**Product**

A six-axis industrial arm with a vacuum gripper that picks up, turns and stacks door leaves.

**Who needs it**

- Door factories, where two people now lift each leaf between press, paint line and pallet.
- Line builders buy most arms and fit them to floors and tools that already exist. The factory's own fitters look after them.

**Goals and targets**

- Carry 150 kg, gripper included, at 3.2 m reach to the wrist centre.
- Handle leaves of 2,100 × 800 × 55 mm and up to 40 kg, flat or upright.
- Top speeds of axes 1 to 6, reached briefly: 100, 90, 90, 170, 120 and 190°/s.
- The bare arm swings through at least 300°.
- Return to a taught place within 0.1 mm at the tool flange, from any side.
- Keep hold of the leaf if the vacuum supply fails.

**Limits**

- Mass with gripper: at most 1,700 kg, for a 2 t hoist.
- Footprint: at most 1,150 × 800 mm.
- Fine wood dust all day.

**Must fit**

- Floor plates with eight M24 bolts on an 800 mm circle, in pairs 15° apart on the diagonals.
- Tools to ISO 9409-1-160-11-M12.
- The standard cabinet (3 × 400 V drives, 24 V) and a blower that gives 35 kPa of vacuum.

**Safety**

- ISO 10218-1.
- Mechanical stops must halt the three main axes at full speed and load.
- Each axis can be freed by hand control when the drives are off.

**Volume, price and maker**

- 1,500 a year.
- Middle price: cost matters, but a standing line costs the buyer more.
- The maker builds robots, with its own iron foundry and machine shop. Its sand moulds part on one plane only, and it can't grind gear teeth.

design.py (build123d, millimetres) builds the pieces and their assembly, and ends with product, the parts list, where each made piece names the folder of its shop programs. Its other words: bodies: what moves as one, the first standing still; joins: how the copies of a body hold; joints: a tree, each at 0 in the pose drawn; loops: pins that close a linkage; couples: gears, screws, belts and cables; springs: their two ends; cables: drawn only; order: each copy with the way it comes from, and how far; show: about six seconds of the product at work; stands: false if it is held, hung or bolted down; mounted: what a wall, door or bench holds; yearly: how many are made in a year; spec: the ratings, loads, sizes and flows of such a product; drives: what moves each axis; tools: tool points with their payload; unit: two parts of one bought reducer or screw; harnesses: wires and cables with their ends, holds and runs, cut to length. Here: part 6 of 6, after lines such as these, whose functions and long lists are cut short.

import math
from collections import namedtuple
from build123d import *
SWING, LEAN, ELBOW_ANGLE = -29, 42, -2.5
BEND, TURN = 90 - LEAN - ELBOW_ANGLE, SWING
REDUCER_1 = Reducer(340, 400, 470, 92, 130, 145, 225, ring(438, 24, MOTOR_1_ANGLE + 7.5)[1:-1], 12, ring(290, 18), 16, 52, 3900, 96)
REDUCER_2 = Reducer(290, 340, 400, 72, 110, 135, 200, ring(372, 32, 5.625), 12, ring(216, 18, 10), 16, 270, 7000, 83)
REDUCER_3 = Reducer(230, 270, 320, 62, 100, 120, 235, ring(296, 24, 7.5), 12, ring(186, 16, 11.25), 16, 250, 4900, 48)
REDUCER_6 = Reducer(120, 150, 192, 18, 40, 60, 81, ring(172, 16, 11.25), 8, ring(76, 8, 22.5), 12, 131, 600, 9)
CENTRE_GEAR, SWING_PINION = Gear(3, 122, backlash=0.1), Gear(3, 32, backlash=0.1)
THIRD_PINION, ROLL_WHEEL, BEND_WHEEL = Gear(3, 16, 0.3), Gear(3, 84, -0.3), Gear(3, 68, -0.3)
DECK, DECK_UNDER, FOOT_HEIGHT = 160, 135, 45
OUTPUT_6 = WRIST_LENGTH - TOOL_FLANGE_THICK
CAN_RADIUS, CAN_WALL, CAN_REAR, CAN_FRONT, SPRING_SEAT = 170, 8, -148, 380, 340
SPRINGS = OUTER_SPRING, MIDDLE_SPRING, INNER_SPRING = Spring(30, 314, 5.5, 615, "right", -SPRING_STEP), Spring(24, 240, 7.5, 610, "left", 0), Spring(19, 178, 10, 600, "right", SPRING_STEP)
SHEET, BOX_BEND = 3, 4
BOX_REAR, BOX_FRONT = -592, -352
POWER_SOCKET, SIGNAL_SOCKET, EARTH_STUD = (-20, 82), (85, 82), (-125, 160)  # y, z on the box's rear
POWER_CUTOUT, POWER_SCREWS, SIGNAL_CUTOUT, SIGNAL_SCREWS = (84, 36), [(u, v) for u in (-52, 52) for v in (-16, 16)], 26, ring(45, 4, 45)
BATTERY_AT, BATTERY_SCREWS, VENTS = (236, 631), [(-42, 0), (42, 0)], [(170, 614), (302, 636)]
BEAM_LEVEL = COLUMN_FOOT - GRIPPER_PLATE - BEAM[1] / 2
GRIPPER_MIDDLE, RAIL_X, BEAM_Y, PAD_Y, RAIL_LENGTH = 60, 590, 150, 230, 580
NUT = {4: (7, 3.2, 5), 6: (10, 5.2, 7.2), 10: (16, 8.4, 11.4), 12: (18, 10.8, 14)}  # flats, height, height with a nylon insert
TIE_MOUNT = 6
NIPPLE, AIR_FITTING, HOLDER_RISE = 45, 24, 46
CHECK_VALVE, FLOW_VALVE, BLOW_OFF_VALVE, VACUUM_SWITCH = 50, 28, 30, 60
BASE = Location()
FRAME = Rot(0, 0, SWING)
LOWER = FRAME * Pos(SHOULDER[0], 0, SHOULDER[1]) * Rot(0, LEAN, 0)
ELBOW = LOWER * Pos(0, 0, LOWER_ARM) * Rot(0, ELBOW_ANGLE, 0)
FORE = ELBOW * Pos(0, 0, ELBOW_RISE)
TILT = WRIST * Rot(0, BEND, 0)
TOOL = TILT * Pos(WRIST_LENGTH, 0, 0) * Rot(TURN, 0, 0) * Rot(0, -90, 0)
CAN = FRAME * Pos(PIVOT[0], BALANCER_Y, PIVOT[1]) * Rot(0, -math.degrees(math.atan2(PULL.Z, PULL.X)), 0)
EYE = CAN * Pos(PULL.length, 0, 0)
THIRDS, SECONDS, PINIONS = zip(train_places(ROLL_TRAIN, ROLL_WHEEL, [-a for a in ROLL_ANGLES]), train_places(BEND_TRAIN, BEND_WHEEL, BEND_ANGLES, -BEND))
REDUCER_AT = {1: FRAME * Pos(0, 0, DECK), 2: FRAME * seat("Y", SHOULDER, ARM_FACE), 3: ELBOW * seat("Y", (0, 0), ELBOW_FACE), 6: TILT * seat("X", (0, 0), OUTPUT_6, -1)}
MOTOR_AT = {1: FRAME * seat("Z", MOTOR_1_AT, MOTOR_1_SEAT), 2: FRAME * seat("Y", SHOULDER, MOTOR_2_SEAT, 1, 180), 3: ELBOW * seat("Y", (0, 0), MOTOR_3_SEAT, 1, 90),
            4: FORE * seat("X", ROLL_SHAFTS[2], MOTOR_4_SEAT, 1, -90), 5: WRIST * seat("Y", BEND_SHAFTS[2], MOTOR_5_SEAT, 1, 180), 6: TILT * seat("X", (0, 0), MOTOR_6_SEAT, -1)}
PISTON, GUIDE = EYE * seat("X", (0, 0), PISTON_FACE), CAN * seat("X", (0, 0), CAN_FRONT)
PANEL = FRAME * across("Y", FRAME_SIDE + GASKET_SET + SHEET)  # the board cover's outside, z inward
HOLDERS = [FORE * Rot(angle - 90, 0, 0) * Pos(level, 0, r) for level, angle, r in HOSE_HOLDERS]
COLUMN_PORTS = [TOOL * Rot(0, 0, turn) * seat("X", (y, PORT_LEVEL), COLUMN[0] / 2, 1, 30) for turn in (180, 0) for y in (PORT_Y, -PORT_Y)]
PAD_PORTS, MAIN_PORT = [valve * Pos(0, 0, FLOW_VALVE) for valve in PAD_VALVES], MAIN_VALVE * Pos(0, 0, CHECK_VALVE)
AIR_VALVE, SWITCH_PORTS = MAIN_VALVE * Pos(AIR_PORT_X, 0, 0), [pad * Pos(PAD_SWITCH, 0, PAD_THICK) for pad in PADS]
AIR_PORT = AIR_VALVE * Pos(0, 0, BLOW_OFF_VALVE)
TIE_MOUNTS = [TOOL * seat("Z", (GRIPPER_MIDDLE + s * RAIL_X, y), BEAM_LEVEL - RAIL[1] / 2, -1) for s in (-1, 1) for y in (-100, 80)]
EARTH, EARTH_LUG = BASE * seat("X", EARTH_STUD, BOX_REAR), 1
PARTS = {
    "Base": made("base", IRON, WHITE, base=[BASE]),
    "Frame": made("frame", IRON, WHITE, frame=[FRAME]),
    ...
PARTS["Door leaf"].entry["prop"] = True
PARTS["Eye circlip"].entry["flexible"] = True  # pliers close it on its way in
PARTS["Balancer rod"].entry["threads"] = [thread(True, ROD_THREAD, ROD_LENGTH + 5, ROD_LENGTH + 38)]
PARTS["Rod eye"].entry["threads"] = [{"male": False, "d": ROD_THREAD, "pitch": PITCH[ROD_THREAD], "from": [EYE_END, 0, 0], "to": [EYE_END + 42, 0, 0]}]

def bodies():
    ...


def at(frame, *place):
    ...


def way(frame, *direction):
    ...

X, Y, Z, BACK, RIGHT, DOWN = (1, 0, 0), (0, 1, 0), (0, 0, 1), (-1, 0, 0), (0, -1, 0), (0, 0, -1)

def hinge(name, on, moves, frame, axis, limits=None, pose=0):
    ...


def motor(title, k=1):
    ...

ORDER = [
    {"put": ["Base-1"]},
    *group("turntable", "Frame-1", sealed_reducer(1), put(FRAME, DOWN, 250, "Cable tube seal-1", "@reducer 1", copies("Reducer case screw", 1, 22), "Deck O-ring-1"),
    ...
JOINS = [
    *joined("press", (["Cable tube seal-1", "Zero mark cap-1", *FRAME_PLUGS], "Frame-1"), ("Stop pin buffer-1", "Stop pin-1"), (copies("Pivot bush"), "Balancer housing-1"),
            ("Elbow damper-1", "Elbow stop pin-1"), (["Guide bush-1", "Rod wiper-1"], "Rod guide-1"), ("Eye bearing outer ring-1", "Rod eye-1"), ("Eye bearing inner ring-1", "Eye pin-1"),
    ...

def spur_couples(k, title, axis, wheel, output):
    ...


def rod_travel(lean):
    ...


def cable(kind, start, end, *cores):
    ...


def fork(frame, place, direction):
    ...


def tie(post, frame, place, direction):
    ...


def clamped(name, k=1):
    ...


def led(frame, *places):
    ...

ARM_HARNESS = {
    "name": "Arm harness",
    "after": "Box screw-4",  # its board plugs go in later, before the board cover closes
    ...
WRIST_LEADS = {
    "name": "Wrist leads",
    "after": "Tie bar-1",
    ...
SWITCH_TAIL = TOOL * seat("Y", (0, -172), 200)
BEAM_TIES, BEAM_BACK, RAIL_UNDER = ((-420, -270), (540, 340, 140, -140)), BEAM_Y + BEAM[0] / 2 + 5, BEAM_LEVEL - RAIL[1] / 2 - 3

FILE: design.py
def switch_holds(k, side):
    return {**{f"rail tie {k}{name}": tie(f"Tie mount-{copy}", TIE_MOUNTS[copy - 1], (0, 0, TIE_MOUNT + 2.5), RIGHT) for copy, name in enumerate("ab", 2 * k - 1)},
            f"rail fork {k}": fork(TOOL, (GRIPPER_MIDDLE + side * (RAIL_X - 60), BEAM_BACK + 4, RAIL_UNDER), (-side, 0, 0.4)),
            **{f"beam tie {k}{name}": tie("Long beam-1", TOOL, (u, BEAM_BACK, BEAM_LEVEL), (-side, 0, 0)) for name, u in zip("abcd", BEAM_TIES[k - 1])}}


SWITCH_LEAD = {
    "name": "Vacuum switch leads",
    "after": "Main hose clip-1",
    "ends": {**{f"switch {k}": {"on": f"Vacuum switch-{k}", "by": "M12 4", "at": at(port, 0, 0, VACUUM_SWITCH), "out": way(port, *Z), "exit": way(port, 0, (-1) ** k, 0), "keyed": "by the length of its branch"}
                for k, port in enumerate(SWITCH_PORTS, 1)},
             "dress pack": {"by": "open", "body": "flange", "at": at(SWITCH_TAIL), "out": way(SWITCH_TAIL, *DOWN), "pitch": 0.7}},
    "holds": {**switch_holds(1, -1), **switch_holds(2, 1), "beam fork": fork(TOOL, (-195, BEAM_BACK, BEAM_LEVEL + 44), Z), "plate clamp": clamped("Lead clamp", 2)},
    "runs": [*(run for k, near, far in ((1, 1, 2), (2, 4, 3)) for run in ([f"switch {near}", 160, f"rail tie {k}a", 181, f"rail tie {k}b", 125, f"rail fork {k}"], [f"switch {far}", 170, f"rail fork {k}"])),
             ["rail fork 1", 62, "beam tie 1a", 151, "beam tie 1b", 95, "beam fork"],
             ["rail fork 2", 62, "beam tie 2a", 201, "beam tie 2b", 201, "beam tie 2c", 281, "beam tie 2d", 76, "beam fork"],
             {"via": ["beam fork", 135, "plate clamp", 140, "dress pack"], "cover": "sleeve"}],
    "cables": [cable("3x0.34 robot cable", f"switch {k}", "dress pack", ("+24V", 1, 3 * k - 2, "brown", 0.05), ("GND", 3, 3 * k - 1, "blue", 0.05), (f"GRIPPED{k}", 4, 3 * k, "black", 0.02)) for k in (1, 2, 3, 4)],
}
BATTERY_LEAD = {
    "name": "Battery lead",
    "after": "Battery screw-2",
    "ends": {"pack": {"on": "Battery-1", "by": "lead", "at": at(PANEL, BATTERY_AT[0] + 25, BATTERY_AT[1] - 17, SHEET + 30), "out": way(PANEL, *RIGHT), "row": way(PANEL, *X)},
             "board": {"board": "Measurement board-1", "ref": "J4"}},
    "runs": [["pack", 60, "board"]],
    "wires": [["VBAT", "pack.1", "board.1", "AWG24 red", 0.01], ["GND", "pack.2", "board.2", "AWG24 black", 0.01]],
}
EARTH_LEAD = {
    "name": "Earth lead",
    "after": "Earth nut-1",
    "ends": {"socket": {"on": "Power socket-1", "by": "ferrule", "at": [BOX_REAR + 8, POWER_SOCKET[0] + 0.5 - POWER_CUTOUT[0] / 2, POWER_SOCKET[1]], "out": RIGHT},
             "stud": {"on": "Earth nut-1", "by": "ring M6", "at": at(EARTH, 0, 0, NUT[6][1]), "out": DOWN, "row": X}},
    "runs": [["socket", 105, "stud"]],
    "wires": [["PE", "socket.1", "stud.1", "4 mm2 green-yellow"]],
}
PAD_HOSES = [(760, [(-190, -30, -78), (-300, -90, -146), (-476, -200, -88), (-625, -230, -180)]), (1020, [(-200, 26, -45), (-409, 110, 54), (-540, 170, 78), (-690, 220, -10), (-700, 230, -160)]),
             (940, [(218, 30, -40), (510, 160, 12), (720, 222, -125)]), (830, [(195, -30, -82), (372, -110, -170), (644, -215, -140), (770, -230, -235)])]


def pad_hose(k, length, places):
    ends = {name: {"on": f"Hose nipple-{copy}", "by": "fitting", "at": at(port, 0, 0, NIPPLE), "out": way(port, *Z)}
            for name, copy, port in (("column", k + 1, COLUMN_PORTS[k]), ("pad", k + 5, PAD_PORTS[k]))}
    return {"name": f"Pad hose {k + 1}", "after": "Hose clip-8", "ends": ends, "runs": [["column", length, *led(TOOL, *places), "pad"]],
            "cables": [{"kind": "grey PU vacuum hose", "d": 38, "from": "column", "to": "pad"}]}


HARNESSES = [ARM_HARNESS, WRIST_LEADS, SWITCH_LEAD, BATTERY_LEAD, EARTH_LEAD, *(pad_hose(k, *hose) for k, hose in enumerate(PAD_HOSES))]


def dress_line(d, finish, port, *stretches):
    """A line of the dress pack, which the cell's blower feeds; stretches are a body, its frame and places in it."""
    stations = [(body, (frame * Pos(*place)).position) for body, frame, *places in stretches for place in places] + [("flange", port.position)]
    line = Spline([place for _, place in stations], tangents=[stations[1][1] - stations[0][1], way(port, *DOWN)])
    return {"d": d, "finish": finish, "through": [[body, at(Pos(place)), way(BASE, *line.tangent_at(line.param_at_point(place)))] for body, place in stations]}


AIR_WAY = [("base", FRAME, (900, -366, 7), (730, -368, 36)), ("frame", FRAME, (568, -368, 160), (458, -368, 425), (447, -368, 572), (462, -363, 710)),
           ("lower_arm", LOWER, (52, -322, 95), (14, -258, 100), (0, -170, 150), (-40, -104, 220), (-52, -86, 265), (-44, -120, 400), (-36, -250, 690), (46, -292, 980), (58, -306, 1100), (54, -314, 1180), (70, -366, 1240)),
           ("elbow", FORE, (130, -385, -199), (282, -370, -124), (446, -300, -79), (583, -220, -41)),
           ("forearm", FORE, (712, -152, 24), (1020, -146, 58), (1099, -149, 78), (1165, -136, 104), (1222, -88, 128), (1268, -8, 152), (1362, 170, 199), (1460, 272, 155))]
BESIDE_AIR = [(0, 10, 14), (10, 10, 0), (10, 10, 0), (10, 0, -14), (10, -10, -10)]
CABLES = [
    dress_line(50, "#a8a49c plastic", MAIN_PORT * Pos(0, 0, NIPPLE),  # vacuum
               ("base", FRAME, (900, -400, 26), (720, -400, 40)), ("frame", FRAME, (561, -400, 160), (451, -400, 425), (440, -400, 572), (455, -395, 710)),
               ("lower_arm", LOWER, (45, -350, 75), (-8, -270, 72), (-36, -176, 130), (-68, -122, 240), (-68, -122, 290), (-62, -225, 690), (-70, -288, 980), (-74, -304, 1080), (-67, -305, 1155), (-29, -328, 1217), (35, -372, 1256)),
               ("elbow", FORE, (128, -398, -154), (272, -375, -77), (451, -285, -5)),
               ("forearm", HOLDERS[0], (-45, -5, HOLDER_RISE + 4), (0, 0, HOLDER_RISE), (45, 0, HOLDER_RISE)), ("forearm", HOLDERS[1], (-45, 0, HOLDER_RISE), (0, 0, HOLDER_RISE), (45, 2, HOLDER_RISE + 3)),
               ("forearm", FORE, (1225, -32, 180), (1290, 80, 222), (1373, 200, 253), (1450, 295, 190)), ("flange", TOOL, (120, 355, 130), (45, 315, -70))),
    dress_line(12, "black rubber", AIR_PORT * Pos(0, 0, AIR_FITTING),  # blow-off air
               *AIR_WAY, ("flange", TOOL, (145, 315, 130), (80, 245, -75))),
    dress_line(12, "black rubber", SWITCH_TAIL,  # vacuum switches, taped to the air hose
               *((body, frame * Pos(*aside), *places) for aside, (body, frame, *places) in zip(BESIDE_AIR, AIR_WAY)), ("flange", TOOL, (160, 322, 130), (120, 345, -60), (25, 290, -160))),
]

product = {
    "name": "Six-axis industrial palletizing robot arm with vacuum door gripper",
    "yearly": 1500,
    "pieces": {name: item.entry for name, item in PARTS.items()},
    "bodies": bodies(),
    "joins": JOINS,
    "joints": [
        # The ranges are the bare arm's; with gripper and dress pack the controller keeps axes 1, 4, 5 and 6 within less
        hinge("axis 1", "base", "frame", FRAME * Pos(0, 0, DECK + 70), Z, (-170, 170), SWING),
        hinge("axis 2", "frame", "lower_arm", LOWER, Y, (-50, 85), LEAN),
        hinge("axis 3", "lower_arm", "elbow", ELBOW, Y, (-180, 70), ELBOW_ANGLE),
        hinge("axis 4", "elbow", "forearm", FORE, X, (-300, 300)),
        hinge("axis 5", "forearm", "tilt", TILT, Y, (-130, 130), BEND),
        hinge("axis 6", "tilt", "flange", TILT * Pos(OUTPUT_6, 0, 0), X, (-360, 360), TURN),
        hinge("centre gear", "frame", "centre_gear", REDUCER_AT[1] * Pos(0, 0, 110), Z),
        *[hinge(f"rotor {k}", on, f"rotor_{k}", MOTOR_AT[k], DOWN if k in (4, 5) else Z) for k, on in enumerate(("frame", "frame", "elbow", "elbow", "forearm", "tilt"), 1)],
        *[hinge(f"{title} {shaft} shaft", on, f"{title}_{shaft}", places[k], Z) for k, (title, on) in enumerate((("roll", "elbow"), ("bend", "forearm"))) for shaft, places in (("third", THIRDS), ("second", SECONDS))],
        hinge("balancer pivot", "frame", "balancer", CAN, Y, (-4, 29)),
        {"name": "balancer stroke", "type": "slide", "on": "balancer", "moves": "balancer_rod", "at": at(GUIDE), "axis": way(CAN, *X), "range": [rod_travel(0) - 1, rod_travel(85) + 1]},
    ],
    "loops": [{"between": ["balancer_rod", "lower_arm"], "at": at(EYE), "axis": way(EYE, *Y)}],
    # Each ratio is that of the input against the casting that carries the motor.
    "couples": [
        {"follows": "centre gear", "drive": "axis 1", "ratio": -REDUCER_1.ratio, "between": ["Reducer 1 input gear-1", "Reducer 1 carrier-1"], "unit": True},
        {"follows": "rotor 1", "drive": "centre gear", "ratio": -CENTRE_GEAR.teeth / SWING_PINION.teeth, "between": ["Swing pinion-1", "Reducer 1 input gear-1"]},
        *[{"follows": f"rotor {k}", "drive": f"axis {k}", "ratio": ratio, "between": [f"Reducer {k} input gear-1", f"Reducer {k} carrier-1"], "unit": True}
          for k, ratio in ((2, REDUCER_2.ratio), (3, REDUCER_3.ratio), (6, -REDUCER_6.ratio))],
        *spur_couples(1, "roll", "axis 4", ROLL_WHEEL, "Roll wheel-1"),
        *spur_couples(2, "bend", "axis 5", BEND_WHEEL, "Bend wheel-1"),
    ],
    "springs": [{"copy": f"{name} spring-1", "from": ["balancer_rod", at(PISTON, 0, 0, spring.step)], "to": ["balancer", at(CAN, SPRING_SEAT + spring.step, 0, 0)]}
                for name, spring in zip(("Outer", "Middle", "Inner"), SPRINGS)],
    # Rated: the motor's lasting torque through the ratio at 85% (spur trains 92%), or what the gearing bears if that is less; peak: 2.5 times that at most.
    # With 150 kg on the flange, gravity asks 4630 N m of axis 3 at worst, and the balancer leaves axis 2 with 5760; with the load 300 mm out, 5080 and 6210,
    #   which the motors hold with 24 and 27 N m. A reducer's rating is that for its life at full speed; at half that mean speed it bears a fifth more.
    # The speeds are top speeds, reached for a second within the motors' threefold overload; their kW are the mean of a cycle.
    "drives": [{"joint": f"axis {k}", "by": motor(title, copy)[:2], "rated": rated, "peak": peak, "speed": speed, "brake": True}
               for k, title, copy, rated, peak, speed in ((1, "Main", 1, 3900, 7800, 100), (2, "Main", 2, 6400, 16000, 90), (3, "Main", 3, 4900, 11000, 90),
                                                          (4, "Roll", 1, 1300, 2600, 170), (5, "Bend", 1, 1150, 2300, 120), (6, "Turn", 1, 600, 1400, 190))],
    "tools": [{"on": "Tool flange-1", "at": at(TOOL), "payload_kg": 150}],
    "harnesses": HARNESSES,
    "cables": CABLES,
    "order": ORDER,
    "show": [{"move": {"axis 2": -24, "axis 3": 2, "axis 5": 22}, "seconds": 1.2},
             {"move": {"axis 1": 95, "axis 6": 90}, "seconds": 1.5},
             {"move": {"axis 2": -36, "axis 3": -8, "axis 4": 60, "axis 5": -85}, "seconds": 1.5},
             {"move": {"axis 1": 0, "axis 2": -24, "axis 3": 2, "axis 4": 0, "axis 5": 22, "axis 6": 0}, "seconds": 1.6},
             {"move": {"axis 1": -80}, "seconds": 1.0},
             {"move": {"axis 2": 0, "axis 3": 0, "axis 5": 0}, "seconds": 1.0}],
    "stands": False,
    "mounted": ["Base-1"],
    "spec": {"grams": 1335000, "mates": [["Tool flange-1", "PCD 160"]],
             "flows": [{"of": "air", "bar": 0.35, "in": at(port, 0, 0, NIPPLE - 5), "out": at(MAIN_PORT, 0, 0, NIPPLE - 5), "bore": 20} for port in COLUMN_PORTS[::2]]},
}
